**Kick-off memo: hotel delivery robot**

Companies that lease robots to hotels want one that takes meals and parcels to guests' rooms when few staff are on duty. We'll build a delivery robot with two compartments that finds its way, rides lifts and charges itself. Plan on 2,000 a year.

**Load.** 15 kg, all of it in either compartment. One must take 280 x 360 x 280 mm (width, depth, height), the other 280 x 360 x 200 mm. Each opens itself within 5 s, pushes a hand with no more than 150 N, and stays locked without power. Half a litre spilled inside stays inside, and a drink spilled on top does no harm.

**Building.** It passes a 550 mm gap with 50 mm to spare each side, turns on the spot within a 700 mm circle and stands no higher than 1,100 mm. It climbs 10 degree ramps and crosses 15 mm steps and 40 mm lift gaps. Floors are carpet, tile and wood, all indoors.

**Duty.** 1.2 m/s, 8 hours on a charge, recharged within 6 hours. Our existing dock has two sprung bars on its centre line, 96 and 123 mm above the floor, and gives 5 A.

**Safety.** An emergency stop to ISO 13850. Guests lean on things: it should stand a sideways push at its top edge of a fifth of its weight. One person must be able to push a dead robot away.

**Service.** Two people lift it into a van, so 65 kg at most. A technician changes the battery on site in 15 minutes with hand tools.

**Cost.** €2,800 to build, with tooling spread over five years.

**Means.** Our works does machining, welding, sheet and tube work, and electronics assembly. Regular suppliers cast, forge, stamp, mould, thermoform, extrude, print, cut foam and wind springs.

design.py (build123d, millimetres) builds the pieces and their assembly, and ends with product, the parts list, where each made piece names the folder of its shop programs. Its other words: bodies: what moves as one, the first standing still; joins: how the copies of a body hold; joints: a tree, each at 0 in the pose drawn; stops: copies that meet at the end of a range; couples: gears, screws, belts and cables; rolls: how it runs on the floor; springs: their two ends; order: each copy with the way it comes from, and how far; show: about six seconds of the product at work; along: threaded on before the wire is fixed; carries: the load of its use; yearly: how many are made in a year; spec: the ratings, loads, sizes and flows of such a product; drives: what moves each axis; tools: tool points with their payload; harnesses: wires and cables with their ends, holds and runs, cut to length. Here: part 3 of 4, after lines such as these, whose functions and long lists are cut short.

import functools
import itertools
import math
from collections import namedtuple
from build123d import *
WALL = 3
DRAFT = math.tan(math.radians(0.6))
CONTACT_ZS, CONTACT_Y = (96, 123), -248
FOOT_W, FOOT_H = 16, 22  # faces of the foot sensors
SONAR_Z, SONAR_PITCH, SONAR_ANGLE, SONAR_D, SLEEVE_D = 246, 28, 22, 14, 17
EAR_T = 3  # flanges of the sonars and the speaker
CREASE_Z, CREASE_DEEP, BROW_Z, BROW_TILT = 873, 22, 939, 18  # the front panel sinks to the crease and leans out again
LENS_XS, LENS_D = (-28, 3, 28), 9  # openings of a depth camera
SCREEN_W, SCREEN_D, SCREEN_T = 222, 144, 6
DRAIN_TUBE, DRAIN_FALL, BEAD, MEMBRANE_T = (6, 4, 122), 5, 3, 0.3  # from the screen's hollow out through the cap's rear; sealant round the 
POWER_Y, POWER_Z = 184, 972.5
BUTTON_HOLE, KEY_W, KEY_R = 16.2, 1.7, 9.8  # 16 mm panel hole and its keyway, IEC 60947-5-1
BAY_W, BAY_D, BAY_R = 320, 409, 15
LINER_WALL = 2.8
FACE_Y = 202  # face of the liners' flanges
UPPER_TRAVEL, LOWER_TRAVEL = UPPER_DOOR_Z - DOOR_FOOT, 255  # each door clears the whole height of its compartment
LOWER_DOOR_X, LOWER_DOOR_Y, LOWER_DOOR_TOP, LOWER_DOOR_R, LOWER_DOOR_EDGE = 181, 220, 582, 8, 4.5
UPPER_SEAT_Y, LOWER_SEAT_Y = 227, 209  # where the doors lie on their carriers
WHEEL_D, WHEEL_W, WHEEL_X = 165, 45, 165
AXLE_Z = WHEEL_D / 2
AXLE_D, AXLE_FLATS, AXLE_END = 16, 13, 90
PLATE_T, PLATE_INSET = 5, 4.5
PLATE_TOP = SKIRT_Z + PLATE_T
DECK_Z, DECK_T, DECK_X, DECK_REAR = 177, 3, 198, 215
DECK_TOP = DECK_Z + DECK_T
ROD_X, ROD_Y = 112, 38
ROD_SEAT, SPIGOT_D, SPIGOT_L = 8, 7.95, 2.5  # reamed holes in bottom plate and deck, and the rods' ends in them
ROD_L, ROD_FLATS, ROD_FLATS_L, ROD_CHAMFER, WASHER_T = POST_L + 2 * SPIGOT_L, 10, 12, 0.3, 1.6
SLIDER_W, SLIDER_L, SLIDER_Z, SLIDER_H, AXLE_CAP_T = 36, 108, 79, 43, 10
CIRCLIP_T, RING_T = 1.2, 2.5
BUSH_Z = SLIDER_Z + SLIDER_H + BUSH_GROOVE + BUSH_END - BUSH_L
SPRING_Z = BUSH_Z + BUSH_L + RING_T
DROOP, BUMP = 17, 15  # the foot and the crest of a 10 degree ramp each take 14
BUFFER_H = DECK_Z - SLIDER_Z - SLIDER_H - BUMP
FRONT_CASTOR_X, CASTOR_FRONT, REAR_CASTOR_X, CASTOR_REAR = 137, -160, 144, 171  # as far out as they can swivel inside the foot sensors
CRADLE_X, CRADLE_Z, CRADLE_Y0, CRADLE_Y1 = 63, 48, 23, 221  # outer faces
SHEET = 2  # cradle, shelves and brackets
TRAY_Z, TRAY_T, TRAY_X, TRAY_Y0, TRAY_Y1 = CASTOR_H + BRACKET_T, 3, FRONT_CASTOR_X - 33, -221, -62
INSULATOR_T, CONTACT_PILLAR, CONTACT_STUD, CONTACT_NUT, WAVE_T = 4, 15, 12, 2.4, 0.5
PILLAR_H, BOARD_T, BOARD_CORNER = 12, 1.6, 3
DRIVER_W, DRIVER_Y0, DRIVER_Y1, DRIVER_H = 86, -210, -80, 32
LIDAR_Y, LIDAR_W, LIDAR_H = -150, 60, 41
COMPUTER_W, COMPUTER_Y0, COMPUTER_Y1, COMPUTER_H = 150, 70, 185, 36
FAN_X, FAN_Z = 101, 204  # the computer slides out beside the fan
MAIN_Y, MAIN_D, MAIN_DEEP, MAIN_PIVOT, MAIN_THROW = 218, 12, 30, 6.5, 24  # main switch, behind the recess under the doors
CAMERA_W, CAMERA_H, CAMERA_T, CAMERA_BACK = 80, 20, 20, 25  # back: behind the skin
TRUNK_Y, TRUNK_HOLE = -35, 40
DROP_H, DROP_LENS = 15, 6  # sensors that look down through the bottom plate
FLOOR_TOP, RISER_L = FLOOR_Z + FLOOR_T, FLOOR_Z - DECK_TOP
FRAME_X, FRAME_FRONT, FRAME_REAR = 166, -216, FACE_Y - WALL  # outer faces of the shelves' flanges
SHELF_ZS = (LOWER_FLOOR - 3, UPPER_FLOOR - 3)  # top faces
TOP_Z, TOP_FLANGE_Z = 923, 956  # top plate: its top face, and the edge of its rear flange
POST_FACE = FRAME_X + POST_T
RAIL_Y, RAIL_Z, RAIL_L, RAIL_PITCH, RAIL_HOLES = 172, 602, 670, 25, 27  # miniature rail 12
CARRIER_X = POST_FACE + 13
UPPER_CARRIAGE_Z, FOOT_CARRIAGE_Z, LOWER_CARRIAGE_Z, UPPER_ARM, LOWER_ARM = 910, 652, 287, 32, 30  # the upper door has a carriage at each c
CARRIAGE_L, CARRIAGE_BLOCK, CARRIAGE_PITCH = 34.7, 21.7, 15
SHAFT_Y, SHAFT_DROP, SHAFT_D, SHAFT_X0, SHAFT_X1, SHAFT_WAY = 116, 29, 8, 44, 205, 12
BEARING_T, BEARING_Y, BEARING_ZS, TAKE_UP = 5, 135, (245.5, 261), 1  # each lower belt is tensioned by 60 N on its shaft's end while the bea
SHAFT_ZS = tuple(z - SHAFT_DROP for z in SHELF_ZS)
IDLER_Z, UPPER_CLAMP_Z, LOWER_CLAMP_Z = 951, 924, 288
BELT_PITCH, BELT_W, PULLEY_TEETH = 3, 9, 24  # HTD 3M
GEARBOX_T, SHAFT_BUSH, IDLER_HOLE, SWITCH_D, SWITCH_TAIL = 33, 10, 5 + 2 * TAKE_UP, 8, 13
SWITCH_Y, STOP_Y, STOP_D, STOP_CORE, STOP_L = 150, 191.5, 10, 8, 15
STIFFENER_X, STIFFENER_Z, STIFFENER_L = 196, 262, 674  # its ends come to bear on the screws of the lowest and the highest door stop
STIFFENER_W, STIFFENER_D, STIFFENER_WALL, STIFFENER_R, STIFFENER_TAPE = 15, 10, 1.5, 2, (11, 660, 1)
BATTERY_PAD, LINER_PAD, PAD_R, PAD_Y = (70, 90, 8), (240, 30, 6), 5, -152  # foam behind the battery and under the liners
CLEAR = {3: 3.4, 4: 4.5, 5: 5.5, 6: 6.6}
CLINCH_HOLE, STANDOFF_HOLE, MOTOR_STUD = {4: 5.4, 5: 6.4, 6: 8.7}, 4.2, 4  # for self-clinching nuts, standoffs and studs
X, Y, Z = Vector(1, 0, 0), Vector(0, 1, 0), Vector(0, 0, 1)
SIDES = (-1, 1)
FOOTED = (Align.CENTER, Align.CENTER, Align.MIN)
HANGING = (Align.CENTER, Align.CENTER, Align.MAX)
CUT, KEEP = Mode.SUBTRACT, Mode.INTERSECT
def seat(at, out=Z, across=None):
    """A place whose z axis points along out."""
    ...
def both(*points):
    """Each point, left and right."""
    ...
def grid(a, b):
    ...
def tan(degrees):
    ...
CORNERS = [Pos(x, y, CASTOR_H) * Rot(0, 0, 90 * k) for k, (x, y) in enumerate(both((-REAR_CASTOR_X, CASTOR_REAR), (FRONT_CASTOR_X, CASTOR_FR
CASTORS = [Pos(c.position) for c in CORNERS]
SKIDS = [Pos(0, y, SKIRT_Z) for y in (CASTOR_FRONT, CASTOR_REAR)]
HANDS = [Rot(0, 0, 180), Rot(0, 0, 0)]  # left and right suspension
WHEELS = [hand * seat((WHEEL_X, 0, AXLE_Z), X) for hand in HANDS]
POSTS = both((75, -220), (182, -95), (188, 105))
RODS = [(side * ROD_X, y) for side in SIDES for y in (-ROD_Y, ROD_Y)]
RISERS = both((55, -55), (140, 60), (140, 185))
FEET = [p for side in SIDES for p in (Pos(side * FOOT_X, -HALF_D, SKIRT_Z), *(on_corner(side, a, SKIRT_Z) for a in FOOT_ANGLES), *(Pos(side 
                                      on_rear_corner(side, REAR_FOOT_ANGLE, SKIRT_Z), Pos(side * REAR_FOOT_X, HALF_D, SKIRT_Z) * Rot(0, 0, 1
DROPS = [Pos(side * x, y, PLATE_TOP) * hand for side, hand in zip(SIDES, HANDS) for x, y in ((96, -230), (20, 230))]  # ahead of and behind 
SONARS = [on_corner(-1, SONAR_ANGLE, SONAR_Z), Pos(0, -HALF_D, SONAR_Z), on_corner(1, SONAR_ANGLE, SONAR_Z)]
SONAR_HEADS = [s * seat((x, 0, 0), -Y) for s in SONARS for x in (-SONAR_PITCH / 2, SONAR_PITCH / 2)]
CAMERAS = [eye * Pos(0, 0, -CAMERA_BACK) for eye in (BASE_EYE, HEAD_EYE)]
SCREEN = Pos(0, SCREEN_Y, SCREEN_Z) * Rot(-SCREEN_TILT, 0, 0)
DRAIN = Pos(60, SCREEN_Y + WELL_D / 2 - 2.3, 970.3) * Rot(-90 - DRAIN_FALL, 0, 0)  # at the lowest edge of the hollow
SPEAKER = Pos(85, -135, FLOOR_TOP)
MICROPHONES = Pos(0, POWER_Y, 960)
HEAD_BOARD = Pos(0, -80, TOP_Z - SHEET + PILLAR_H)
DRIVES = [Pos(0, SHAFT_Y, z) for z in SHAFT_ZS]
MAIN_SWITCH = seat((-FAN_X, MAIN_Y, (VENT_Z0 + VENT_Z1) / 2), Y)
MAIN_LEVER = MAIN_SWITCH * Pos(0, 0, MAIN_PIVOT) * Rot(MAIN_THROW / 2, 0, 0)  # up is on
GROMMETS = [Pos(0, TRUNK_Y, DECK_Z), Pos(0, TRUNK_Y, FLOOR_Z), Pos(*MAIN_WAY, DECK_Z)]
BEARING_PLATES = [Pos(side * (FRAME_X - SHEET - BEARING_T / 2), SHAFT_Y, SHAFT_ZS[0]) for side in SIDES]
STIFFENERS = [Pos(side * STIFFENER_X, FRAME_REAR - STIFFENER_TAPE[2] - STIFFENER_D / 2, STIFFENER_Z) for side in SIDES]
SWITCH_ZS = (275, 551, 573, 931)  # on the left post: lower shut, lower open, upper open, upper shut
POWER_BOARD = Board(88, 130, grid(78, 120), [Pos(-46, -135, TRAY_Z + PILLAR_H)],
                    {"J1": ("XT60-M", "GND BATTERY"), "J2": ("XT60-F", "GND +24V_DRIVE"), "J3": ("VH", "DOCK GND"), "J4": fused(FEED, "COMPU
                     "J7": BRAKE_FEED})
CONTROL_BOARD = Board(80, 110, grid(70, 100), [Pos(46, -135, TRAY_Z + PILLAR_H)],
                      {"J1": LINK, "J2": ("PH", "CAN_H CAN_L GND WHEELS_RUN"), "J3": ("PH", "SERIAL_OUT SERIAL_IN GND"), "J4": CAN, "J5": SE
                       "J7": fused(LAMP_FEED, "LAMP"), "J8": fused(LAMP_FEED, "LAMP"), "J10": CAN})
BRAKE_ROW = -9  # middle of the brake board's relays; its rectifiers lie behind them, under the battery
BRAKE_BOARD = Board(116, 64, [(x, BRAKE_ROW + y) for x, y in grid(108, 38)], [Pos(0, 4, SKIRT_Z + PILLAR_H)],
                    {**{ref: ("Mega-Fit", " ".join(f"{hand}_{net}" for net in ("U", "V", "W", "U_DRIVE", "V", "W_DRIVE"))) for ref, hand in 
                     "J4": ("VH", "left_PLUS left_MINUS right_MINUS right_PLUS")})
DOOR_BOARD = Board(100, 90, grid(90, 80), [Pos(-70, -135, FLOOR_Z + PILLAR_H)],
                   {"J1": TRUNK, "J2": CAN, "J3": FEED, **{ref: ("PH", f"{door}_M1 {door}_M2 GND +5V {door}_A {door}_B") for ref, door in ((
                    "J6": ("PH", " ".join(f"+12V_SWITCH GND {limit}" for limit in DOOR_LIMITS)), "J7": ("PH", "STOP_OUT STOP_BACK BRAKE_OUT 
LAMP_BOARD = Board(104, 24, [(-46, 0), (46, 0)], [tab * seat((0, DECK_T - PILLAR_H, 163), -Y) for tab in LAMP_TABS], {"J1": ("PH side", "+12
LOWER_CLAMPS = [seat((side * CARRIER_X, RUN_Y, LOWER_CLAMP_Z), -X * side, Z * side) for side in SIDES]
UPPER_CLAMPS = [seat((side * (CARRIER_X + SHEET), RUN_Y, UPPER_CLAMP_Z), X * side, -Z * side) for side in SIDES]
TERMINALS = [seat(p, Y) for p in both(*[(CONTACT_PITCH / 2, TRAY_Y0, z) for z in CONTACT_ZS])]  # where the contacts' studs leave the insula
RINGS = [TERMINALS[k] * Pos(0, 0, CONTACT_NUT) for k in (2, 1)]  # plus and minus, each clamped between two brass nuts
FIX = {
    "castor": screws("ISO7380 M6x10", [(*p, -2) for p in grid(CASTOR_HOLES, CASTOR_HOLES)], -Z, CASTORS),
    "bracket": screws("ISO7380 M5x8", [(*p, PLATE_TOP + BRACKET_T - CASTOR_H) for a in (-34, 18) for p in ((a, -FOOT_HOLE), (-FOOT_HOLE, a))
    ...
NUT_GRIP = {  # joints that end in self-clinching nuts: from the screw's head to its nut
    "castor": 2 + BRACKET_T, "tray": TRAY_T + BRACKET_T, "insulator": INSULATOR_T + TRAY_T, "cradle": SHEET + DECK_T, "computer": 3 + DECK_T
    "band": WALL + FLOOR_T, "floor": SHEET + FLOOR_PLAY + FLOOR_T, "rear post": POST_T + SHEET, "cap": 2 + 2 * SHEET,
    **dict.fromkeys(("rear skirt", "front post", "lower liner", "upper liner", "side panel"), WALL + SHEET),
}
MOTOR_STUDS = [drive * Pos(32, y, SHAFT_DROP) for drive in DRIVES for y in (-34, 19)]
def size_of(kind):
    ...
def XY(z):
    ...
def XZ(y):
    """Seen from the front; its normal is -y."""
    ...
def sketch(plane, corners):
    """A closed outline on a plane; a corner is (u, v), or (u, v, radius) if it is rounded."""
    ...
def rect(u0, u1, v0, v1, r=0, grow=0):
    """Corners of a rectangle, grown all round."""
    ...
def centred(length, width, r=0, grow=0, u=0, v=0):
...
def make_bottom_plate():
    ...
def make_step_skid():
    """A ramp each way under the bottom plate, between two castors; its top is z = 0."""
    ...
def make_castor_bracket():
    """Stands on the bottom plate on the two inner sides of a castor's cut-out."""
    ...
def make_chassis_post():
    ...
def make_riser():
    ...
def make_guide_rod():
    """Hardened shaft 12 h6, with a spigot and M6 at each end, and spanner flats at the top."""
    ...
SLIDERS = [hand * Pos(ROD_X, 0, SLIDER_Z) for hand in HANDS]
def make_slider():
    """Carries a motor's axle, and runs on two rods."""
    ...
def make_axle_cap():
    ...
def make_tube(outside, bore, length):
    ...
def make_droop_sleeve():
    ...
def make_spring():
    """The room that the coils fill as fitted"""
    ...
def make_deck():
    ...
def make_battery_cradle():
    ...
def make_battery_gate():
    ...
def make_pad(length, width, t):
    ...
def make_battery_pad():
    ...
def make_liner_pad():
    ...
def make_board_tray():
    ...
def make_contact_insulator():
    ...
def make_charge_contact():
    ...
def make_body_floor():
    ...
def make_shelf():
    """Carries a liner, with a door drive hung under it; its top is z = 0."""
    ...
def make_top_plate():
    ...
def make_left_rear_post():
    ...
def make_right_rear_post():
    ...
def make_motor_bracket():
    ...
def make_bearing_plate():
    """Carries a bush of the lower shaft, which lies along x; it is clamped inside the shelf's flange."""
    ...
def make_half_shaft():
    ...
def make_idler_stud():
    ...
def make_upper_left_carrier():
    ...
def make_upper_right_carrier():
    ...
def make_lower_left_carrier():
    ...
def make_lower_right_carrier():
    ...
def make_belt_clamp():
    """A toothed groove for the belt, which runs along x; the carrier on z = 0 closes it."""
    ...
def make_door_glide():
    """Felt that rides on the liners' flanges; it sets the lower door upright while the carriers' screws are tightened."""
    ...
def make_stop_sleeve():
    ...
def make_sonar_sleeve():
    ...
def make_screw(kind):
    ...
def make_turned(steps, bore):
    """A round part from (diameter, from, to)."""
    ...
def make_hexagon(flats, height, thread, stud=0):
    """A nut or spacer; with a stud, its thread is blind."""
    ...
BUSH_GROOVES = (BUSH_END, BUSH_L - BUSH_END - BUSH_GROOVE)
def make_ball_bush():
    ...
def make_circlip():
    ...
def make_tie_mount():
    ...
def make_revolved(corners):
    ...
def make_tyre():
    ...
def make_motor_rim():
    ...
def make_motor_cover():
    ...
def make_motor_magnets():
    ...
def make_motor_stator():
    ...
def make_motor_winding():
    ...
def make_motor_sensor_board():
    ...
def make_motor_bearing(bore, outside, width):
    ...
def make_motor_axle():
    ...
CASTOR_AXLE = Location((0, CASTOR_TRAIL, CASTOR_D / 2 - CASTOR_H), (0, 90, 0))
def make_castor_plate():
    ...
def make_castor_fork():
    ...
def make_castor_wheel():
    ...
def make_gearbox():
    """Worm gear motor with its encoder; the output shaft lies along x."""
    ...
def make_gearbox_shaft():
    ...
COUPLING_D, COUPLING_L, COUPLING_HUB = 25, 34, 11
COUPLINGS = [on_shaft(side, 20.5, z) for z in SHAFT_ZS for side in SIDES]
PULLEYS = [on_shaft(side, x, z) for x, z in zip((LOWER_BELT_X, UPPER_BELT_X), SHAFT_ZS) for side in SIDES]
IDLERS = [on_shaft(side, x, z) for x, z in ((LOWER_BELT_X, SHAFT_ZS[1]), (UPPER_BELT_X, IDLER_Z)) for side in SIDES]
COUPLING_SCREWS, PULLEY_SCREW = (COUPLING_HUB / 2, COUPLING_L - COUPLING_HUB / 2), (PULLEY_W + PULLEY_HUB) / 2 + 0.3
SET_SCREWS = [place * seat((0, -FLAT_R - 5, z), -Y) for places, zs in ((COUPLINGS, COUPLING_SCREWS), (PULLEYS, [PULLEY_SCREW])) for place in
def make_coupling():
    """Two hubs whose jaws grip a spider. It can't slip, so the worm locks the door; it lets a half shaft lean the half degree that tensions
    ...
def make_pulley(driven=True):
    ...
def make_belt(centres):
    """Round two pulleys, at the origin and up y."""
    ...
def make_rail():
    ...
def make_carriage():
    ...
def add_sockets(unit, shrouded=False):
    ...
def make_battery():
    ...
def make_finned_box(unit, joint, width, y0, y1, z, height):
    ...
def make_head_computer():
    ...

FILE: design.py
def make_touch_screen():
    with BuildPart() as screen:
        extrude(sketch(XY(0), centred(SCREEN_W, SCREEN_D, 4)), SCREEN_T)
        add_sockets("Touch screen", True)
    return screen.part


def make_microphone_array():
    with BuildPart() as board:
        Cylinder(36, BOARD_T, align=HANGING)
        Hole(15)
        drill([MICROPHONES.inverse() * s for s in FIX["microphones"].seats], CLEAR[3], BOARD_T)
        add_sockets("Microphone array", True)
    return board.part


def make_lidar_base():
    with BuildPart() as base:
        extrude(sketch(XY(0), centred(LIDAR_W, LIDAR_W, 6)), 15)
        drill([seat((*p, 0), -Z) for p in grid(42, 36)], 3, 7)
        add_sockets("Lidar base")
    return base.part


def make_depth_camera():
    with BuildPart() as camera:
        extrude(sketch(XY(0), centred(CAMERA_W, CAMERA_H, 4)), CAMERA_T)
        with Locations(*[(x, 0, CAMERA_T) for x in LENS_XS]):
            Cylinder(5.5, 1.5, align=FOOTED)
        drill([seat(p, -Z) for p in both((22, 0, 0))], 3, 7)
        add_sockets("Depth camera")
    return camera.part


def make_foot_sensor():
    """Its face fills a notch of the skirt; its body stands on the bottom plate."""
    with BuildPart() as sensor:
        extrude(sketch(XZ(PLATE_INSET), mirrored([(FOOT_W / 2, 0), (FOOT_W / 2, FOOT_H, 2)])), PLATE_INSET - 0.2)
        extrude(sketch(XY(PLATE_T), rect(-FOOT_W / 2, FOOT_W / 2, PLATE_INSET, 15.5)), FOOT_H - 2 - PLATE_T)
        extrude(sketch(XY(PLATE_T), rect(0, 16, 6.5, 15, 2)), 3)
        extrude(sketch(XZ(0), rect(-2.5, 2.5, 3, 13, 1)), -1.5, mode=CUT)
        drill([FEET[0].inverse() * FIX["foot"].seats[0]], CLEAR[3], 3)
        add_sockets("Foot sensor")
    return sensor.part


def make_foot_window():
    with BuildPart() as window:
        extrude(sketch(XZ(0.5), rect(-2.5, 2.5, 3, 13, 1)), -1)
    return window.part


def make_drop_sensor():
    with BuildPart() as sensor:
        extrude(sketch(XY(0), centred(FOOT_W, 11, 1)), DROP_H)
        extrude(sketch(XY(0), rect(0, 16, -4, 4, 2)), 3)
        Cylinder(DROP_LENS / 2, PLATE_T - 1, align=HANGING)
        drill([DROPS[0].inverse() * FIX["drop"].seats[0]], CLEAR[3], 3)
        add_sockets("Drop sensor")
    return sensor.part


def make_sonar():
    foot = FLOOR_TOP - SONAR_Z
    with BuildPart() as sonar:
        extrude(sketch(XY(foot), rect(-25, 25, 8.5, 22, 2)), 11 - foot)
        extrude(sketch(XY(foot), rect(-22, 22, 15, 32, 3)), EAR_T)
        with Locations(*[seat((x, 8.5, 0), -Y) for x in (-SONAR_PITCH / 2, SONAR_PITCH / 2)]):
            Cylinder(SONAR_D / 2, 7.5, align=FOOTED)
        drill([SONARS[0].inverse() * s for s in FIX["sonar"].seats[:2]], CLEAR[3], EAR_T)
        add_sockets("Sonar")
    return sonar.part


def make_speaker():
    """Face down on z = 0."""
    with BuildPart() as speaker:
        extrude(sketch(XY(0), centred(78, 78, 9)), EAR_T)
        revolve(sketch(XZ(0), [(0, 3), (36, 3), (22, 22), (25, 22), (25, 36, 1), (0, 36)]), Axis.Z)
        revolve(sketch(XZ(0), [(0, 0), (34, 0), (11, 15), (0, 11)]), Axis.Z, mode=CUT)
        with Locations((0, 29, 14)):
            Box(20, 10, 1.5)  # tags
        drill([Pos(*p, EAR_T) for p in grid(63, 63)], 4, EAR_T)
    return speaker.part


def make_fan_frame():
    with BuildPart() as frame:
        extrude(sketch(XY(0), centred(40, 40, 3)), 10)
        Hole(18.7)
        with GridLocations(32, 32, 2, 2):
            Hole(1.75)
        with Locations((0, 0, 10)):
            Cylinder(10.5, 1.5, align=HANGING)
            with PolarLocations(14.5, 3):
                Box(10, 2.5, 1.5, align=HANGING)
            Cylinder(1.5, 8, align=HANGING)
    return frame.part


def make_fan_rotor():
    with BuildPart() as rotor:
        with Locations((0, 0, 4.6)):
            Cylinder(10.5, 7.4)
            with PolarLocations(13.5, 7):
                Box(8, 9, 0.8, rotation=(35, 0, 0))
        Hole(1.55, 20)
    return rotor.part


def make_debug_port():
    with BuildPart() as port:
        Cylinder(9, 2, align=FOOTED)
        Cylinder(8, 22, align=HANGING)
        extrude(sketch(XY(2), centred(8.9, 3.2, 1.5)), -7, mode=CUT)  # USB Type-C
        add_sockets("Debug port")
    return port.part


TAB_PITCH, TAB_L, STOP_DEEP, BUTTON_DEEP = 8, 7, 28, 16
BUTTON_TABS, STOP_TABS = both((TAB_PITCH / 2, 0)), grid(TAB_PITCH, TAB_PITCH)
MAIN_TABS = [[(x, y) for y in (10, -10)] for x in (-12, 0, 12)]  # battery, left and right brake


def make_button_body(collar, height, deep, tabs, keyed=False):
    with BuildPart() as body:
        Cylinder(collar / 2, height, align=FOOTED)
        Cylinder(8, deep, align=HANGING)
        if keyed:
            extrude(sketch(XY(0), rect(-KEY_W / 2, KEY_W / 2, 0, KEY_R, grow=-0.15)), -1.5)
        with Locations(*[(*p, -deep) for p in tabs]):
            Box(0.5, 2.8, TAB_L, align=HANGING)
        drill([Pos(0, 0, height)], 12.2, height + 7)
    return body.part


def make_main_switch_body():
    """It stands behind the deck's tab, whose outer face is z = 0."""
    with BuildPart() as body:
        extrude(sketch(XY(-MAIN_DEEP), centred(36, 33, 2)), MAIN_DEEP - DECK_T)
        Cylinder(MAIN_D / 2, 18)
        with Locations(*[(*p, -MAIN_DEEP) for pole in MAIN_TABS for p in pole]):
            Box(6.3, 0.8, TAB_L, align=HANGING)
        drill([Pos(0, 0, 9)], 7.1, 14)
    return body.part


def make_main_switch_lever():
    with BuildPart() as lever:
        revolve(sketch(XZ(0), [(0, -10), (1.5, -10), (1.5, 0), (2.8, 17, 2), (0, 17)]), Axis.Z)
        Sphere(3.5)
    return lever.part


# ---- Circuit boards
def make_board(board):
    with BuildPart() as bare:
        with BuildSketch():
            RectangleRounded(board.length, board.width, BOARD_CORNER)
            with Locations(*board.holes):
                Circle(1.6, mode=CUT)
        extrude(amount=BOARD_T)
    return bare.part


def make_power_board():
    return make_board(POWER_BOARD)

def make_control_board():
    return make_board(CONTROL_BOARD)


def make_door_board():
    return make_board(DOOR_BOARD)


def make_brake_board():
    with BuildPart() as board:
        add(make_board(BRAKE_BOARD))
        drill([Pos(0, BRAKE_ROW, 0) * hand * Pos(37.5, -8.2, BOARD_T) for hand in HANDS], 1.8, BOARD_T)  # for the sockets' pegs
    return board.part


def make_lamp_board():
    return make_board(LAMP_BOARD)


# ---- Places of the small parts
def seats_of(kind):
    return [s for joint in FIX.values() if joint.kind == kind for s in joint.seats]


def screwed(kind):
    return [s * make_screw(kind) for s in seats_of(kind)]


def placed(part, places):
    return [place * part for place in places]


def behind(joint, depth, facing=-1):
    """On each screw's axis, at a depth under its head."""
    return [s * Pos(0, 0, -depth) * Rot(90 - 90 * facing, 0, 0) for s in FIX[joint].seats]


def on_post(side, y, z):
    return seat((side * POST_FACE, y, z), X * side, Z)


BOARD_JOINTS = ("power board", "control board", "lamp board", "door board", "head board", "brake board")
SWITCHES = [seat((-FRAME_X, SWITCH_Y, z), X, Z) for z in SWITCH_ZS]
SHAFT_BUSHES = [place for side in SIDES for place in (seat((side * (FRAME_X - SHEET - BEARING_T), SHAFT_Y, SHAFT_ZS[0]), -X * side), on_post(side, SHAFT_Y, SHAFT_ZS[1]))]
IDLER_WASHERS, WIDE_WASHER_T = [seat((side * (FRAME_X - SHEET), SHAFT_Y, IDLER_Z), -X * side) for side in SIDES], 1.2
BUTTONS = [RELEASE_BUTTON, Pos(0, POWER_Y, POWER_Z)]
PANEL_NUTS = [place * Pos(0, 0, -t - 3) for place, t in ((STOP_BUTTON, 2), (BUTTONS[0], 2 + SHEET), (DEBUG_PORT, 2 + SHEET), (BUTTONS[1], WALL))]
FAN = seat((FAN_X, DECK_REAR, FAN_Z), Y)
AERIAL_Z, AERIAL_TAPE_X, AERIAL_TAPE_Z = 895, 78, 924  # behind the front panel's brow
AERIALS = [seat(p, (0, 1, tan(BROW_TILT))) for p in both((58, panel_y(AERIAL_Z) + WALL, AERIAL_Z))]
LIDAR_SEAT = Pos(0, LIDAR_Y, DECK_TOP)

# Self-clinching nuts: name, thread, the sheet that each is pressed into, and its place
PressNut = namedtuple("PressNut", "name thread host place")
TRAYS = dict(zip((*SHELF_ZS, TOP_Z), ("Shelf-1", "Shelf-2", "Top plate-1")))
NUT_HOSTS = {"castor": [f"Castor bracket-{n // 4 + 1}" for n in range(16)], "tray": ["Castor bracket-3", "Castor bracket-4"], "insulator": ["Board tray-1"], "gate": ["Battery cradle-1"],
             "rear skirt": ["Battery gate-1"], "cap": ["Cap bracket-1"],
             **dict.fromkeys(("cradle", "computer", "front skirt"), ["Deck-1"]), **dict.fromkeys(("band", "floor"), ["Body floor-1"])}
PRESS_NUTS = []
for joint, grip in NUT_GRIP.items():
    size, places = int(size_of(FIX[joint].kind)[0]), behind(joint, grip)
    hosts = NUT_HOSTS.get(joint) or [TRAYS[min(TRAYS, key=lambda z: abs(z - place.position.Z))] for place in places]
    for host, place in zip(itertools.cycle(hosts), places):
        PRESS_NUTS.append(PressNut(f"Press nut M{size}-{1 + sum(nut.thread == size for nut in PRESS_NUTS)}", size, host, place))


def clinched(thread, d, height):
    return placed(make_turned([(d, 0, height), (CLINCH_HOLE[thread], -0.9, 0)], thread), [nut.place for nut in PRESS_NUTS if nut.thread == thread])


# Mounts for cable ties: what each sticks on, its place with x along the bundle, and the bundle's diameter
Tie = namedtuple("Tie", "host place bundle")
RISER_Y = -160
LINER_X = BAY_W / 2 + LINER_WALL - (FACE_Y - RISER_Y) * DRAFT


def ties(host, z, out, **places):
    return {name.replace("_", " "): Tie(host, seat((x, y, z), out, X.rotate(Axis.Z, heading)), bundle) for name, (x, y, heading, bundle) in places.items()}


TIES = {
    **ties("Bottom plate-1", PLATE_TOP, Z, left_motor=(-64, -56, 110, 7), right_motor=(64, -56, 70, 7),
           **{f"{hand}_edge_{n}": (side * 199.2, y, 90, 2.5) for hand, side in zip(("left", "right"), SIDES) for n, y in enumerate((32, 78), 1)}),
    **ties("Castor bracket-1", TRAY_Z, Z, right_edge_3=(REAR_CASTOR_X + 27, CASTOR_REAR, 90, 2.5)),
    **ties("Castor bracket-2", TRAY_Z, Z, left_edge_3=(-REAR_CASTOR_X - 27, CASTOR_REAR, 90, 2.5)),
    **ties("Deck-1", DECK_Z, -Z, lamp=(-70, -168, 0, 3), feed=(-50, -85, 60, 4), trunk=(-28, -98, 55, 7), camera=(33, -100, 90, 3.5), battery=(-74, 0, 100, 8), switch=(-108, 85, 105, 8),
           gauge_1=(74, 0, 80, 2.5), gauge_2=(106, 90, 90, 2.5), brake_feed=(-86, -72, 80, 3), sensors=(0, -150, 0, 2)),
    **ties("Deck-1", DECK_TOP, Z, lidar=(-36, -35, 100, 3), computer_feed=(-27, 12, 100, 3.5), serial=(-9, 14, 100, 2)),
    **ties("Body floor-1", FLOOR_TOP, Z, floor_1=(-125, -20, 90, 3), floor_2=(-125, 116, 90, 3), floor_3=(142, -112, 90, 5)),
    **ties("Shelf-2", SHELF_ZS[1] - SHEET, -Z, shelf_1=(-20, -75, 55, 4), shelf_2=(-151, -65, 90, 4), shelf_3=(-151, 80, 90, 4)),
    **ties("Top plate-1", TOP_Z, Z, top_1=(-146, -112, 80, 6), top_2=(-140, -40, 90, 5), top_3=(-130, 95, 90, 4), top_4=(-50, 150, 0, 3), top_5=(-70, 0, 0, 4), top_6=(85, -15, -20, 4),
           top_7=(138, -118, -35, 5), top_8=(-60, -150, 0, 3.5), top_9=(-45, 133, 0, 3)),
    **{f"{hand} {n}": Tie(f"{level} liner-1", seat((side * LINER_X, RISER_Y, z), (side, -DRAFT, 0), Z), bundle) for hand, side, bundle in (("left", -1, 8), ("right", 1, 5))
       for n, (level, z) in enumerate((("Lower", 340), ("Lower", 480), ("Upper", 625), ("Upper", 745), ("Upper", 864)), 1)},
}

if __name__ == "__main__":
    assembly = Compound(children=[
        Location() * make_bottom_plate(),  # Bottom plate-1
        *placed(make_step_skid(), SKIDS),  # Step skid
        *placed(make_castor_bracket(), CORNERS),  # Castor bracket
        *placed(make_castor_plate(), CASTORS),  # Castor plate
        *placed(make_castor_fork(), CASTORS),  # Castor fork
        *placed(make_castor_wheel(), [c * CASTOR_AXLE for c in CASTORS]),  # Castor wheel
        *placed(make_chassis_post(), [Pos(*p, PLATE_TOP) for p in POSTS]),  # Chassis post
        *placed(make_guide_rod(), [Pos(*p, PLATE_TOP - SPIGOT_L) for p in RODS]),  # Guide rod
        *placed(make_slider(), SLIDERS),  # Slider
        *placed(make_axle_cap(), [hand * Pos(ROD_X, 0, AXLE_Z - AXLE_FLATS / 2 - AXLE_CAP_T) for hand in HANDS]),  # Axle cap
        *placed(make_ball_bush(), [Pos(*p, BUSH_Z) for p in RODS]),  # Slider bush
        *placed(make_circlip(), [Pos(*p, BUSH_Z + z) for p in RODS for z in BUSH_GROOVES]),  # Circlip
        *placed(make_tube(24, 13, RING_T), [Pos(*p, SPRING_Z - RING_T) for p in RODS]),  # Spring seat washer
        *placed(make_spring(), [Pos(*p, SPRING_Z) for p in RODS]),  # Spring
        *placed(make_turned([(25, 0, BUFFER_H), (6, -18, 0)], 0), [slider * Pos(0, 0, SLIDER_H) for slider in SLIDERS]),  # Buffer
        *placed(make_droop_sleeve(), [Pos(*p, PLATE_TOP) for p in RODS]),  # Droop sleeve
        *placed(make_motor_axle(), WHEELS),  # Hub motor axle
        *placed(make_motor_stator(), WHEELS),  # Hub motor stator
        *placed(make_motor_winding(), WHEELS),  # Hub motor winding
        *placed(make_motor_sensor_board(), WHEELS),  # Hub motor encoder
        *placed(make_motor_magnets(), WHEELS),  # Hub motor rotor
        *placed(make_motor_rim(), WHEELS),  # Hub motor rim
        *placed(make_motor_cover(), WHEELS),  # Hub motor cover
        *placed(make_motor_bearing(17, 35, 10), [w * Pos(0, 0, -29) for w in WHEELS]),  # Hub motor inner bearing
        *placed(make_motor_bearing(15, 32, 9), [w * Pos(0, 0, 11) for w in WHEELS]),  # Hub motor outer bearing
        *placed(make_tyre(), WHEELS),  # Tyre
        *placed(make_foot_sensor(), FEET),  # Foot sensor
        *placed(make_foot_window(), FEET),  # Foot sensor window
        *placed(make_drop_sensor(), DROPS),  # Drop sensor
        Location() * make_finned_box("Wheel driver", "driver", DRIVER_W, DRIVER_Y0, DRIVER_Y1, PLATE_TOP, DRIVER_H),  # Wheel driver-1
        Location() * make_board_tray(),  # Board tray-1
        Location() * make_contact_insulator(),  # Contact insulator-1
        *placed(make_hexagon(5.5, CONTACT_PILLAR, 3, CONTACT_STUD), [place * seat((0, 0, -INSULATOR_T), -Z) for place in TERMINALS]),  # Contact pillar
        *placed(make_hexagon(5.5, CONTACT_NUT, 3), TERMINALS + [place * Pos(0, 0, WAVE_T) for place in RINGS]),  # Contact nut
        *placed(make_tube(7, 3.2, WAVE_T), RINGS),  # Wave washer M3
        *placed(make_charge_contact(), [seat((0, CONTACT_Y, z), -Y) for z in CONTACT_ZS]),  # Charge contact
        *placed(make_power_board(), POWER_BOARD.places),  # Power board
        *placed(make_control_board(), CONTROL_BOARD.places),  # Control board
        *placed(make_lamp_board(), LAMP_BOARD.places),  # Lamp board
        *placed(make_door_board(), DOOR_BOARD.places),  # Door board
        *placed(make_brake_board(), BRAKE_BOARD.places),  # Brake board
        Location() * make_deck(),  # Deck-1
        *placed(make_riser(), [Pos(*p, DECK_TOP) for p in RISERS]),  # Riser
        Location() * make_battery_cradle(),  # Battery cradle-1
        Location() * make_battery(),  # Battery-1
        Location() * make_battery_gate(),  # Battery gate-1
        seat((0, CRADLE_Y1, 110), -Y) * make_battery_pad(),  # Battery pad-1
        LIDAR_SEAT * make_lidar_base(),  # Lidar base-1
        LIDAR_SEAT * make_revolved([(0, 15), (29, 15), (29, LIDAR_H, 3), (0, LIDAR_H)]),  # Lidar head-1
        *placed(make_depth_camera(), CAMERAS),  # Depth camera
        Location() * make_finned_box("Computer", "computer", COMPUTER_W, COMPUTER_Y0, COMPUTER_Y1, DECK_TOP, COMPUTER_H),  # Computer-1
        FAN * make_fan_frame(),  # Fan frame-1
        FAN * make_fan_rotor(),  # Fan rotor-1
        MAIN_SWITCH * make_main_switch_body(),  # Main switch body-1
        MAIN_LEVER * make_main_switch_lever(),  # Main switch lever-1
        MAIN_SWITCH * make_hexagon(14, 3, MAIN_D),  # Main switch nut-1
        *placed(make_turned([(43, -2, 0), (TRUNK_HOLE, 0, 3), (48, 3, 5)], 32), GROMMETS),  # Grommet
        Location() * make_front_skirt(),  # Front skirt-1
        Location() * make_left_lamp_lens(),  # Left lamp lens-1
        Location() * make_right_lamp_lens(),  # Right lamp lens-1
        Location() * make_rear_skirt(),  # Rear skirt-1
        Location() * make_body_floor(),  # Body floor-1
        Location() * make_sensor_band(),  # Sensor band-1
        *placed(make_sonar(), SONARS),  # Sonar
        *placed(make_sonar_sleeve(), [head * Pos(0, 0, -8.5) for head in SONAR_HEADS]),  # Sonar sleeve
        SPEAKER * make_speaker(),  # Speaker-1
        *placed(make_shelf(), [Pos(0, 0, z) for z in SHELF_ZS]),  # Shelf
        *placed(make_liner_pad(), [Pos(0, PAD_Y, z) for z in SHELF_ZS]),  # Liner pad
        Location() * make_top_plate(),  # Top plate-1
        Location() * make_left_rear_post(),  # Left rear post-1
        Location() * make_right_rear_post(),  # Right rear post-1
        Location() * make_left_front_post(),  # Left front post-1
        Location() * make_right_front_post(),  # Right front post-1
        Location() * make_front_panel(),  # Front panel-1
        Location() * make_left_side_panel(),  # Left side panel-1
        Location() * make_right_side_panel(),  # Right side panel-1
        *placed(make_panel_stiffener(), STIFFENERS),  # Panel stiffener
        *placed(make_stiffener_tape(), [tube * seat((0, STIFFENER_D / 2, STIFFENER_L / 2 - 1), Y) for tube in STIFFENERS]),  # Stiffener tape
        Location() * make_lower_liner(),  # Lower liner-1
        Location() * make_upper_liner(),  # Upper liner-1
        *placed(make_sill(), SILLS),  # Sill
        CUSHION_SEAT * make_door_cushion(),  # Door cushion-1
        *placed(make_motor_bracket(), DRIVES),  # Motor bracket
        *placed(make_gearbox(), DRIVES),  # Door motor
        *placed(make_gearbox_shaft(), DRIVES),  # Door motor shaft
        *placed(make_coupling(), COUPLINGS),  # Coupling
        *placed(make_half_shaft(), [drive * hand * Pos(SHAFT_X0, 0, 0) * Rot(180, 0, 0) for drive in DRIVES for hand in HANDS]),  # Half shaft
        *placed(make_turned([(15, 0, 1), (SHAFT_BUSH, -4.5, 0)], SHAFT_D + 0.08), SHAFT_BUSHES),  # Shaft bush
        *placed(make_bearing_plate(), BEARING_PLATES),  # Bearing plate
        *placed(make_pulley(), PULLEYS),  # Pulley
        *placed(make_pulley(False), IDLERS),  # Idler pulley
        *placed(make_idler_stud(), [on_post(side, SHAFT_Y, IDLER_Z) for side in SIDES]),  # Idler stud
        *placed(make_belt(SHAFT_ZS[1] - SHAFT_ZS[0]), PULLEYS[:2]),  # Lower belt
        *placed(make_belt(IDLER_Z - SHAFT_ZS[1]), PULLEYS[2:]),  # Upper belt
        *placed(make_rail(), [on_post(side, RAIL_Y, RAIL_Z) for side in SIDES]),  # Door rail
        *placed(make_carriage(), [on_post(side, RAIL_Y, z) for z in (LOWER_CARRIAGE_Z, FOOT_CARRIAGE_Z, UPPER_CARRIAGE_Z) for side in SIDES]),  # Door carriage
        Location() * make_lower_left_carrier(),  # Lower left carrier-1
        Location() * make_lower_right_carrier(),  # Lower right carrier-1
        Location() * make_upper_left_carrier(),  # Upper left carrier-1
        Location() * make_upper_right_carrier(),  # Upper right carrier-1
        *placed(make_belt_clamp(), LOWER_CLAMPS + UPPER_CLAMPS),  # Belt clamp
        Location() * make_lower_door(),  # Lower door-1
        Location() * make_upper_door(),  # Upper door-1
        LINING_SEATS["lower"] * make_lower_lining(),  # Lower lining-1
        LINING_SEATS["upper"] * make_upper_lining(),  # Upper lining-1
        EDGE_SEAT * make_door_edge(),  # Door edge-1
        Pos(0, LOWER_DOOR_Y, LOWER_DOOR_TOP) * make_door_ramp(),  # Door ramp-1
        *placed(make_tube(STOP_CORE, 4.3, STOP_L), behind("stop", 0)),  # Stop spacer
        *placed(make_stop_sleeve(), behind("stop", 0.5)),  # Stop sleeve
        *placed(make_door_glide(), [seat(p, -Y) for p in both((170, LOWER_SEAT_Y - SHEET, 530))]),  # Door glide
        *placed(make_turned([(SWITCH_D, FRAME_X - CARRIER_X + 1.2, SWITCH_TAIL)], 0), SWITCHES),  # Limit switch
        *placed(make_hexagon(13, 4, SWITCH_D), SWITCHES),  # Switch nut
        HEAD_BOARD * make_head_computer(),  # Head computer-1
        Location() * make_service_panel(),  # Service panel-1
        STOP_BUTTON * make_button_body(20, 5, STOP_DEEP, STOP_TABS, keyed=True),  # Emergency stop body-1
        STOP_BUTTON * make_revolved([(0, -3), (6, -3), (6, 13), (15, 13), (15, 25, 3), (0, 27)]),  # Emergency stop head-1
        *placed(make_button_body(18, 2, BUTTON_DEEP, BUTTON_TABS), BUTTONS),  # Push button body
        *placed(make_turned([(12, -4.5, 2.3)], 0), BUTTONS),  # Push button
        DEBUG_PORT * make_debug_port(),  # Debug port-1
        *placed(make_hexagon(18, 3, 16), PANEL_NUTS),  # Panel nut
        Location() * make_cap(),  # Cap-1
        Location() * make_cap_bracket(),  # Cap bracket-1
        Location() * make_cap_hook(),  # Cap hook-1
        Location() * make_screen_tray(),  # Screen tray-1
        Location() * make_tray_sealant(),  # Tray sealant-1
        DRAIN * make_drain_tube(),  # Drain tube-1
        *placed(make_turned([(5.5, -MEMBRANE_T, 0)], 0), MIC_PORTS),  # Microphone membrane
        SCREEN * make_screen_gasket(),  # Screen gasket-1
        SCREEN * Pos(0, 0, GASKET_T) * make_touch_screen(),  # Touch screen-1
        MICROPHONES * make_microphone_array(),  # Microphone array-1
        *placed(make_pad(50, 14, 1), AERIALS),  # Aerial
        *placed(make_tie_mount(), [tie.place for tie in TIES.values()]),  # Tie mount
        *placed(make_tube(STANDOFF_HOLE, 3, PILLAR_H), [p for joint in BOARD_JOINTS for p in behind(joint, BOARD_T + PILLAR_H, 1)]),  # Board standoff
        *clinched(4, 7.9, 2),  # Press nut M4
        *clinched(5, 8.7, 2),  # Press nut M5
        *clinched(6, 11, 4),  # Press nut M6
        *placed(make_turned([(MOTOR_STUD, 0, 10)], 0), [stud * seat((0, 0, 0), -Z) for stud in MOTOR_STUDS]),  # Press stud M4
        *placed(make_hexagon(7, 5, 4), [stud * seat((0, 0, -2 * SHEET), -Z) for stud in MOTOR_STUDS]),  # Lock nut M4
        *placed(make_tube(15, 5.3, WIDE_WASHER_T), IDLER_WASHERS),  # Wide washer M5
        *placed(make_hexagon(8, 6.2, 5), [place * Pos(0, 0, WIDE_WASHER_T) for place in IDLER_WASHERS]),  # Lock nut M5
        *placed(make_tube(10, 5.3, 1), behind("idler", 0) + behind("bearing plate", 0)),  # Washer M5
        *placed(make_tube(12, 6.4, WASHER_T), behind("rod foot", 0) + behind("rod head", 0)),  # Washer M6
        *placed(make_turned([(4, -5, 0)], 0), SET_SCREWS),  # Set screw M4x5, lock patch
        *screwed("ISO7380 M3x5"),  # Button screw M3x5, lock patch
        *screwed("ISO7380 M3x6"),  # Button screw M3x6, lock patch
        *screwed("ISO7380 M3x8"),  # Button screw M3x8, lock patch
        *screwed("ISO7380 M3x16"),  # Button screw M3x16, lock patch
        *screwed("ISO7380 M4x6"),  # Button screw M4x6, lock patch
        *screwed("ISO7380 M4x8"),  # Button screw M4x8, lock patch
        *screwed("ISO7380 M4x10"),  # Button screw M4x10, lock patch
        *screwed("ISO7380 M4x20"),  # Button screw M4x20, lock patch
        *screwed("ISO7380 M5x8"),  # Button screw M5x8, lock patch
        *screwed("ISO7380 M5x16"),  # Button screw M5x16, lock patch
        *screwed("ISO7380 M6x10"),  # Button screw M6x10, lock patch
        *screwed("ISO7380 M6x12"),  # Button screw M6x12, lock patch
        *screwed("ISO7380 M6x16"),  # Button screw M6x16, lock patch
        *screwed("ISO4762 M3x8"),  # Cap screw M3x8, lock patch
        *screwed("ISO4762 M3x14"),  # Cap screw M3x14, lock patch
        *screwed("ISO4762 M5x45"),  # Cap screw M5x45
        *screwed("ISO4762 M6x25"),  # Cap screw M6x25, lock patch
        *screwed("ISO10642 M3x12"),  # Countersunk screw M3x12, lock patch
        *screwed("ISO10642 M5x10"),  # Countersunk screw M5x10, lock patch
        *screwed("TAPPING 2.9x9.5"),  # Tapping screw 2.9x9.5
    ])

# ---- Pieces
WHITE, NAVY, BLACK = "#eeeeea plastic", "#232b47 plastic", "#26272a paint"
SCREW_NAMES = {"ISO7380": "Button screw", "ISO4762": "Cap screw", "ISO10642": "Countersunk screw", "TAPPING": "Tapping screw"}
SET_SCREW = "Set screw M4x5, lock patch"
HUB_MOTOR = "hub servo motor 6.5 inch, brushless 24 V 200 W, 6 N m rated, 15 N m peak, 200 rpm, 27 slots, Hall sensors and 1024-line encoder"
CASTOR = "swivel castor, top plate 60 x 60, 63 x 22 polyurethane, 50 kg"
DOOR_MOTOR = "self-locking worm gear motor 24 V 100 rpm, 0.65 N m, 58 x 40, two 8 mm shafts, with Hall encoder and suppression capacitors"
RAIL = "profile rail miniature 12 with three standard carriages, 670 long, 2.84 kN each"
LIDAR = "2D lidar 40 m, class 1, 5 V 2.5 W, serial"
FOOT_SENSOR = "infrared distance sensor 5 V 20 mA, RS485"
STOP = "emergency stop switch for a 16 mm hole, 30 mm mushroom, twist release, 2 NC 3 A, tabs 2.8"
PUSH_BUTTON = "short stainless push button switch for a 16 mm hole, momentary, 1 NO 2 A, IP65 with its panel O-ring, tabs 2.8"
MAIN = "toggle switch for a 12 mm hole, 3 poles on-off, 20 A 30 V DC, tabs 6.3"
FAN_UNIT = "axial fan 40 x 40 x 10, 12 V 1 W, 11 m3/h"


def screw_name(kind):
    """Machine screws are bought with a nylon patch (DIN 267-28), but for the idlers', which have lock nuts."""
    return f"{SCREW_NAMES[kind.split()[0]]} {kind.split()[1]}" + ("" if "TAPPING" in kind or kind == FIX["idler"].kind else ", lock patch")


def made(material, finish, *names):
    return {name: {"folder": name.lower().replace(" ", "_"), "material": material, "finish": finish} for name in names}


def unit(name, material, finish, grams, **more):
    return {"bought": name, "material": material, "finish": finish, "grams": grams, **more}


def xyz(v):
    return [round(c, 4) + 0 for c in v]


def thread(d, pitch, start, end, male=False):
    return {"male": male, "d": d, "pitch": pitch, "from": xyz(start), "to": xyz(end)}


BARREL = [thread(16, 1, (0, 0, 0), (0, 0, -15), True)]
PIECES = {
    **made("PC-ABS", WHITE, "Front skirt", "Rear skirt", "Sensor band", "Cap", "Service panel"),
    **made("PC-ABS", NAVY, "Left side panel", "Right side panel", "Front panel", "Upper door", "Lower door"),  # white mouldings under a navy film
    **made("PC-ABS", "#4f86c6 plastic", "Screen tray"),
    **made("HIPS", WHITE, "Lower liner", "Upper liner"),
    **made("ABS", WHITE, "Sill", "Lower lining", "Upper lining", "Drain tube"),
    **made("ABS", NAVY, "Door ramp"),
    **made("PC", "#cfe9ff plastic", "Left lamp lens", "Right lamp lens"),
    **made("acetal (POM)", "black plastic", "Belt clamp", "Contact insulator", "Step skid"),
    **made("mild steel S235", BLACK, "Bottom plate", "Deck", "Body floor", "Panel stiffener"),
    **made("mild steel S235", "zinc steel", "Castor bracket", "Axle cap", "Board tray", "Bearing plate"),
    **made("steel DC01", "zinc steel", "Battery cradle", "Battery gate", "Shelf", "Top plate", "Motor bracket", "Lower left carrier", "Lower right carrier", "Cap bracket", "Cap hook"),
    **made("structural steel S355", "zinc steel", "Upper left carrier", "Upper right carrier"),
    **made("free-cutting steel 11SMnPb30", "zinc steel", "Idler stud"),
    **made("hardened shaft steel", "ground steel", "Guide rod"),
    **made("stainless steel 303", "stainless steel", "Half shaft"),
    **made("spring steel", "blackened steel", "Spring"),
    **made("aluminium 6061-T6", "aluminium", "Slider", "Chassis post", "Riser"),
    **made("aluminium 6063-T6", "aluminium", "Left rear post", "Right rear post"),
    **made("aluminium 6063-T6", "#eeeeea paint", "Left front post", "Right front post"),
    **made("brass C360", "nickel", "Charge contact"),
    **made("foam", "black foam", "Battery pad", "Liner pad", "Screen gasket", "Stiffener tape"),
    **made("foam", "white foam", "Door cushion", "Door edge"),
    **made("rubber EPDM", "black rubber", "Stop sleeve", "Droop sleeve"),
    **made("felt", "white felt", "Door glide"),
    **made("silicone", "white rubber", "Sonar sleeve"),
    **made("FR4", "green", "Power board", "Control board", "Door board", "Brake board"),
    **made("FR4", "white", "Lamp board"),
    "Castor plate": unit(CASTOR, "zinc steel", "zinc steel", 86),
    "Castor fork": unit(CASTOR, "zinc steel", "zinc steel", 110),
    "Castor wheel": unit(CASTOR, "polyurethane", "dark grey plastic", 65),
    "Hub motor axle": unit(HUB_MOTOR, "steel", "steel", 115),
    "Hub motor stator": unit(HUB_MOTOR, "electrical steel", "steel", 880),
    "Hub motor winding": unit(HUB_MOTOR, "copper", "copper", 380),

    "Hub motor encoder": unit(HUB_MOTOR, "FR4", "green plastic", 5),
    "Hub motor rotor": unit(HUB_MOTOR, "neodymium magnets on steel", "nickel", 290),
    "Hub motor rim": unit(HUB_MOTOR, "aluminium", "#4a4b4e paint", 490),
    "Hub motor cover": unit(HUB_MOTOR, "aluminium", "aluminium", 130),
    "Hub motor inner bearing": unit(HUB_MOTOR, "bearing steel", "steel", 39),
    "Hub motor outer bearing": unit(HUB_MOTOR, "bearing steel", "steel", 30),
    "Tyre": unit(HUB_MOTOR, "rubber", "black rubber", 430),
    "Slider bush": unit("linear ball bush 12 x 21 x 57, long, 657 N", "bearing steel", "steel", 80),
    "Circlip": unit("shaft circlip DIN 471 21 x 1.2, groove 20 x 1.3", "spring steel", "blackened steel", 1.7, flexible=True),
    "Buffer": unit("rubber buffer 25 x 40, one stud M6 x 18", "rubber on steel", "black rubber", 33, threads=[thread(6, 1, (0, 0, 0), (0, 0, -18), True)]),
    "Foot sensor": unit(FOOT_SENSOR, "ABS", "#c4c4c0 plastic", 6),
    "Foot sensor window": unit(FOOT_SENSOR, "PC", "black plastic", 0.1),
    "Drop sensor": unit("infrared floor distance sensor 5 V 20 mA, RS485", "ABS", "black plastic", 4),
    "Wheel driver": unit("two-channel servo driver 24 V, 15 A rated, 30 A peak, CANopen", "aluminium", "#303236 paint", 430),
    "Battery": unit("LiFePO4 battery pack 25.6 V 20 Ah, 512 Wh, with BMS protection, thermistor and fuel gauge on isolated CAN", "ABS", "#2f5fa8 plastic", 4600),
    "Computer": unit("navigation computer 12 V 18 W, fanless aluminium case", "aluminium", "#303236 paint", 750),
    "Head computer": unit("Android computer board 12 V 8 W, with Wi-Fi, 4G and audio amplifier", "FR4", "green plastic", 130),
    "Touch screen": unit("9 inch touch screen, picture 194 x 121, with cover glass 222 x 144, 5 V 3 W", "glass", "#1d3f73 plastic", 330),
    "Aerial": unit("self-adhesive antenna 50 x 14 for 4G and Wi-Fi, with U.FL lead", "FR4", "black plastic", 1.5),
    "Microphone array": unit("six-microphone array board, USB 5 V", "FR4", "green plastic", 14),
    "Microphone membrane": unit("self-adhesive acoustic mesh 5.5 x 0.3, water-repellent to a head of 200 mm", "polyester", "black plastic", 0.01),
    "Tray sealant": unit("MS polymer sealant, 9 ml from a cartridge", "rubber", "white rubber", 11),
    "Lidar base": unit(LIDAR, "aluminium", "#8d9096 paint", 70, threads=[thread(3, 0.5, (*p, 0), (*p, 7)) for p in grid(42, 36)]),
    "Lidar head": unit(LIDAR, "PC", "black plastic", 50),
    "Depth camera": unit("depth camera 0.15 to 3 m, USB 5 V 2 W", "aluminium", "black paint", 55, threads=[thread(3, 0.5, (*p, 0), (*p, 7)) for p in both((22, 0))]),
    "Sonar": unit("ultrasonic range sensor with two 14 mm heads, 5 V 20 mA, RS485", "ABS", "#2a2622 plastic", 24),
    "Speaker": unit("loudspeaker 3 inch, square frame, 36 deep, 4 ohm, 5 W", "zinc steel", "blackened steel", 178),
    "Fan frame": unit(FAN_UNIT, "pbt, glass-filled", "black plastic", 10),
    "Fan rotor": unit(FAN_UNIT, "pbt, glass-filled", "dark grey plastic", 7),
    "Grommet": unit("rubber grommet for a 40 mm hole, 40 x 32, 3 mm panel", "rubber", "black rubber", 7, flexible=True),
    "Door motor": unit(DOOR_MOTOR, "zinc alloy", "zinc alloy", 400, threads=[thread(4, 0.7, (GEARBOX_T / 2, y - 11, z), (GEARBOX_T / 2 - 6, y - 11, z)) for y, z in grid(48, 30)]),
    "Door motor shaft": unit(DOOR_MOTOR, "steel", "steel", 25),
    "Coupling": unit("jaw coupling 8 x 8, 25 x 34, spider 98 Shore A, 5 N m, 1 degree, for set screws M4", "aluminium 6061", "aluminium", 36,
                     threads=[thread(4, 0.7, (0, -4, z), (0, -COUPLING_D / 2, z)) for z in COUPLING_SCREWS]),
    "Shaft bush": unit("flanged plain bush 8 x 10 x 5.5, flange 15, plastic", "filled pa6 with solid lubricant", "dark grey plastic", 0.4),
    "Pulley": unit("flanged timing pulley 24-3M-09 with hub, bore 8, one set screw M4 in line with a tooth gap", "aluminium 6061", "aluminium", 14,  # so the flats keep a door's two belts in phase
                   threads=[thread(4, 0.7, (0, -4, PULLEY_SCREW), (0, -8, PULLEY_SCREW))]),
    "Idler pulley": unit("idler pulley HTD 3M, 24 teeth, 9 mm belt, with two ball bearings, bore 8", "aluminium 6061", "aluminium", 13),
    "Lower belt": unit("timing belt HTD 3M, 3 mm pitch, 9 wide, endless, 696 long", "rubber", "black rubber", 14, flexible=True),
    "Upper belt": unit("timing belt HTD 3M, 3 mm pitch, 9 wide, endless, 834 long", "rubber", "black rubber", 16, flexible=True),
    "Door rail": unit(RAIL, "bearing steel", "ground steel", 435),
    "Door carriage": unit(RAIL, "bearing steel", "ground steel", 34, threads=[thread(3, 0.5, (*p, 13), (*p, 9.5)) for p in grid(CARRIAGE_PITCH, 20)]),
    "Limit switch": unit("inductive limit switch M8 x 1, 2 mm, NPN, 10 to 30 V, with lead", "nickel brass", "nickel", 14, threads=[thread(8, 1, (0, 0, -16), (0, 0, 13), True)]),
    "Emergency stop body": unit(STOP, "pa6", "yellow plastic", 10, threads=BARREL),
    "Emergency stop head": unit(STOP, "pa6", "red plastic", 6),
    "Push button body": unit(PUSH_BUTTON, "stainless steel 304", "stainless steel", 14, threads=BARREL),
    "Push button": unit(PUSH_BUTTON, "stainless steel 304", "stainless steel", 2.3),
    "Main switch body": unit(MAIN, "phenolic and nickel brass", "black plastic", 62, threads=[thread(MAIN_D, 1, (0, 0, -DECK_T), (0, 0, 9), True)]),
    "Main switch lever": unit(MAIN, "nickel brass", "nickel", 4),
    "Main switch nut": unit("panel nut M12 x 1, 14 across flats", "nickel brass", "nickel", 1.5, threads=[thread(MAIN_D, 1, (0, 0, 0), (0, 0, 3))]),
    "Debug port": unit("USB-C panel socket 16 mm", "pa6", "black plastic", 7, threads=BARREL),
    "Panel nut": unit("panel nut M16 x 1, 18 across flats", "nickel brass", "nickel", 2.4, threads=[thread(16, 1, (0, 0, 0), (0, 0, 3))]),
    "Stop spacer": unit("aluminium round spacer M4 x 15, plain, outside 8", "aluminium 6061", "aluminium", 1.4),
    "Contact pillar": unit("male-female hexagon standoff M3 x 15 + 12, 5.5 across flats, brass", "brass", "brass", 3.4,
                           threads=[thread(3, 0.5, (0, 0, 0), (0, 0, -CONTACT_STUD), True), thread(3, 0.5, (0, 0, CONTACT_PILLAR), (0, 0, CONTACT_PILLAR - 10))]),
    "Contact nut": unit("brass hexagon nut M3, DIN 934", "brass", "brass", 0.4, threads=[thread(3, 0.5, (0, 0, 0), (0, 0, CONTACT_NUT))]),
    "Tie mount": unit("self-adhesive cable tie mount 12.5 x 12.5, acrylic foam tape", "PA6", WHITE, 0.5),
    "Spring seat washer": {"bought": "NYLON M12"},
    "Switch nut": {"bought": "ISO4035 M8x1"},
    "Wave washer M3": {"bought": "DIN137 M3"},
    "Board standoff": {"bought": "STANDOFF M3x12"},
    **{f"Press nut M{size}": {"bought": f"CLINCH M{size}"} for size in CLINCH_HOLE},
    "Press stud M4": {"bought": "STUD M4x10"},
    "Lock nut M4": {"bought": "ISO10511 M4"},
    "Lock nut M5": {"bought": "ISO7040 M5"},
    "Washer M5": {"bought": "ISO7089 M5"},
    "Wide washer M5": unit("large plain washer ISO 7093-1, 5.3 x 15 x 1.2, 300 HV", "zinc steel", "zinc steel", 1.5),
    "Washer M6": {"bought": "ISO7089 M6"},
    SET_SCREW: {"bought": "ISO4026 M4x5"},
    **{screw_name(joint.kind): {"bought": joint.kind} for joint in FIX.values()},
}


# ---- Bodies and joins
def copies(piece, first, last=None):
    return [f"{piece}-{n}" for n in range(first, (last or first) + 1)]


def each(n, *pieces):
    return [f"{piece}-{n}" for piece in pieces]


def screws_of(joint):
    kind, names = FIX[joint].kind, list(FIX)
    before = sum(len(FIX[j].seats) for j in names[:names.index(joint)] if FIX[j].kind == kind)
    return copies(screw_name(kind), before + 1, before + len(FIX[joint].seats))


STATOR = ("Hub motor axle", "Hub motor stator", "Hub motor winding", "Hub motor encoder")
ROTOR = ("Hub motor rim", "Hub motor rotor", "Hub motor cover", "Hub motor inner bearing", "Hub motor outer bearing", "Tyre")
HAND_NAMES = ((1, "left", -1), (2, "right", 1))
DOORS = ((1, "lower", "Lower"), (2, "upper", "Upper"))
DOOR_FEED = BELT_PITCH * PULLEY_TEETH / 360  # mm of a door for a degree of its shaft
PRESSED_IN = {
    **{f"Shelf-{n}": copies("Press stud M4", 2 * n - 1, 2 * n) for n in (1, 2)},
    "Board tray-1": copies("Board standoff", 1, 8), "Deck-1": copies("Board standoff", 9, 12), "Body floor-1": copies("Board standoff", 13, 16), "Top plate-1": copies("Board standoff", 17, 20),
    "Bottom plate-1": copies("Board standoff", 21, 24),
    **{host: [f"Shaft bush-{n}"] for n, host in enumerate(("Bearing plate-1", "Left rear post-1", "Bearing plate-2", "Right rear post-1"), 1)},
    **{f"Guide rod-{n}": [f"Droop sleeve-{n}"] for n in range(1, 5)},
    **{f"Stop spacer-{n}": [f"Stop sleeve-{n}"] for n in range(1, 7)},
    **{f"Sonar-{n}": copies("Sonar sleeve", 2 * n - 1, 2 * n) for n in (1, 2, 3)},
}
JOINS = [[copy, host, "press"] for host, pressed in PRESSED_IN.items() for copy in pressed] + [[nut.name, nut.host, "press"] for nut in PRESS_NUTS]
JOINS += [[f"Circlip-{n}", f"Slider bush-{(n + 1) // 2}", "snap"] for n in range(1, 9)]
JOINS += [[*pair, "glue"] for pair in (("Left lamp lens-1", "Front skirt-1"), ("Right lamp lens-1", "Front skirt-1"), ("Battery pad-1", "Battery gate-1"), ("Liner pad-1", "Shelf-1"), ("Liner pad-2", "Shelf-2"),
                                       ("Screen gasket-1", "Screen tray-1"), ("Touch screen-1", "Screen gasket-1"), ("Door glide-1", "Lower left carrier-1"), ("Door glide-2", "Lower right carrier-1"),
                                       ("Aerial-1", "Front panel-1"), ("Aerial-2", "Front panel-1"), ("Sill-1", "Lower liner-1"), ("Sill-2", "Upper liner-1"), ("Door cushion-1", "Lower liner-1"),
                                       ("Lower lining-1", "Lower door-1"), ("Upper lining-1", "Upper door-1"), ("Door edge-1", "Upper door-1"), ("Door ramp-1", "Lower door-1"),
                                       ("Tray sealant-1", "Screen tray-1"), ("Tray sealant-1", "Cap-1"), ("Drain tube-1", "Screen tray-1"), ("Drain tube-1", "Cap-1"))]
JOINS += [[f"Stiffener tape-{n}", other, "glue"] for n, hand, _ in HAND_NAMES for other in (f"{hand.title()} side panel-1", f"Panel stiffener-{n}")]
JOINS += [[membrane, "Microphone array-1", "glue"] for membrane in copies("Microphone membrane", 1, 6)]

BODIES, JOINTS, STOPS, COUPLES, AXES, SPRINGS = {"frame": ["Bottom plate-1"]}, [], [], [], [], []


def link(name, kind, on, at, axis, members, **more):
    BODIES[name] = members
    JOINTS.append({"name": name, "type": kind, "on": on, "moves": name, "at": xyz(at), "axis": xyz(axis), **more})


for n, hand, side in HAND_NAMES:
    slide, wheel = f"{hand} suspension", f"{hand} wheel"
    link(slide, "slide", "frame", (side * ROD_X, 0, SLIDER_Z + SLIDER_H / 2), Z, each(n, "Slider", "Axle cap", "Buffer", *STATOR) + copies("Slider bush", 2 * n - 1, 2 * n) + copies("Circlip", 4 * n - 3, 4 * n)
         + copies("Spring seat washer", 2 * n - 1, 2 * n) + screws_of("axle")[4 * n - 4:4 * n], range=[-DROOP, BUMP])
    link(wheel, "hinge", slide, (side * WHEEL_X, 0, AXLE_Z), X, each(n, *ROTOR))
    STOPS += [{"joint": slide, "at": -DROOP, "between": [f"Slider bush-{2 * n}", f"Droop sleeve-{2 * n}"]}, {"joint": slide, "at": BUMP, "between": [f"Buffer-{n}", "Deck-1"]}]
    SPRINGS += [{"copy": f"Spring-{k + 1}", "from": [slide, [*RODS[k], SPRING_Z]], "to": ["frame", [*RODS[k], DECK_Z]]} for k in (2 * n - 2, 2 * n - 1)]
    AXES.append({"joint": wheel, "by": each(n, "Hub motor stator", "Hub motor rotor"), "rated": 6, "peak": 15, "speed": 1044})
for n, castor in enumerate(CASTORS, 1):
    link(f"castor {n} swivel", "hinge", "frame", castor.position, Z, [f"Castor fork-{n}"])
    link(f"castor {n} wheel", "hinge", f"castor {n} swivel", (castor * CASTOR_AXLE).position, X, [f"Castor wheel-{n}"])
# An open door covers the other compartment, and both ride on the same rails: only one opens at a time.
RIDERS = (copies("Door carriage", 1, 2) + copies("Door glide", 1, 2) + ["Door ramp-1"] + screws_of("lower clamp"), copies("Door carriage", 3, 6) + ["Door edge-1"] + screws_of("upper clamp"))
for (n, level, Level), travel, riders in zip(DOORS, ([0, LOWER_TRAVEL], [-UPPER_TRAVEL, 0]), RIDERS):
    door, shaft, pair = f"{level} door", f"{level} shaft", (2 * n - 1, 2 * n)
    link(door, "slide", "frame", (0, RAIL_Y, (LOWER_CARRIAGE_Z, UPPER_CARRIAGE_Z)[n - 1]), Z, each(1, f"{Level} door", f"{Level} lining", f"{Level} left carrier", f"{Level} right carrier")
         + riders + copies("Belt clamp", *pair) + screws_of(door) + screws_of(f"{level} carrier"), range=travel)
    link(shaft, "hinge", "frame", DRIVES[n - 1].position, X, [f"Door motor shaft-{n}"] + copies("Coupling", *pair) + copies("Half shaft", *pair) + copies("Pulley", *pair)
         + copies(SET_SCREW, 4 * n - 3, 4 * n) + copies(SET_SCREW, 7 + 2 * n, 8 + 2 * n), range=[end / DOOR_FEED for end in travel])
    COUPLES.append({"follows": door, "drive": shaft, "ratio": DOOR_FEED, "between": each(2 * n, "Belt clamp", "Pulley")})
    for k, hand, side in HAND_NAMES:
        link(f"{level} {hand} idler", "hinge", "frame", IDLERS[pair[k - 1] - 1].position, X, copies("Idler pulley", pair[k - 1]))  # the lower ones run on the upper shaft
        COUPLES.append({"follows": f"{level} {hand} idler", "drive": shaft, "between": each(pair[k - 1], "Idler pulley", "Pulley"), "belt": f"{Level} belt-{k}"})
    STOPS += [{"joint": door, "at": end, "between": [f"{Level} left carrier-1", f"Stop sleeve-{n + k}"]} for k, end in enumerate(travel)]
    AXES.append({"joint": shaft, "by": each(n, "Door motor", "Door motor shaft"), "rated": 0.65, "peak": 0.65, "speed": 480})  # the motor's rating; its bridge holds it to 0.47 N m, 41 N at the belts
link("fan", "hinge", "frame", FAN.position, Y, ["Fan rotor-1"])
link("emergency stop", "slide", "frame", STOP_BUTTON.position, -X, ["Emergency stop head-1"], range=[0, 4], holds_by=each(1, "Emergency stop body", "Emergency stop head"))
STOPS.append({"joint": "emergency stop", "at": 4, "between": each(1, "Emergency stop head", "Emergency stop body")})
for n, name in enumerate(("brake release", "power button"), 1):
    link(name, "slide", "frame", BUTTONS[n - 1].position, -Plane(BUTTONS[n - 1]).z_dir, [f"Push button-{n}"], range=[0, 2.5], holds_by=each(n, "Push button body", "Push button"))  # it doesn't latch: its own spring returns it
    STOPS.append({"joint": name, "at": 2.5, "between": each(n, "Push button", "Push button body")})
link("main switch", "hinge", "frame", MAIN_LEVER.position, -X, ["Main switch lever-1"], range=[0, MAIN_THROW], holds_by=each(1, "Main switch body", "Main switch lever"))
STOPS.append({"joint": "main switch", "at": MAIN_THROW, "between": each(1, "Main switch lever", "Main switch body")})


# ---- Order of assembly
def put(names, way=None, travel=40):
    step = {"put": [names] if isinstance(names, str) else list(names)}
    return [step if way is None else {**step, "from": xyz(way), "travel": travel}]


def put_each(names, places, travel, facing=1):
    """Each copy along the z axis of its place; those that come the same way share a step."""
    ways = {}
    for name, place in zip(names, places):
        ways.setdefault(tuple(xyz(Plane(place).z_dir * facing)), []).append(name)
    return [step for way, batch in ways.items() for step in put(batch, way, travel)]


def fasten(joint, first=0, last=None):
    return put_each(screws_of(joint)[first:last], FIX[joint].seats[first:last], size_of(FIX[joint].kind)[1] + 2)


def in_turn(*runs):
    return [step for run in runs for step in run]


def group(name, way, travel, *runs):
    """Built aside, and then fitted."""
    return [{"group": name, "steps": in_turn(*runs)}, *put("@" + name, way, travel)]


def steered(name, moves, *runs):
    """Built aside, and then fitted by more than one move."""
    return [{"group": name, "steps": in_turn(*runs)}, {"put": ["@" + name], **moves}]
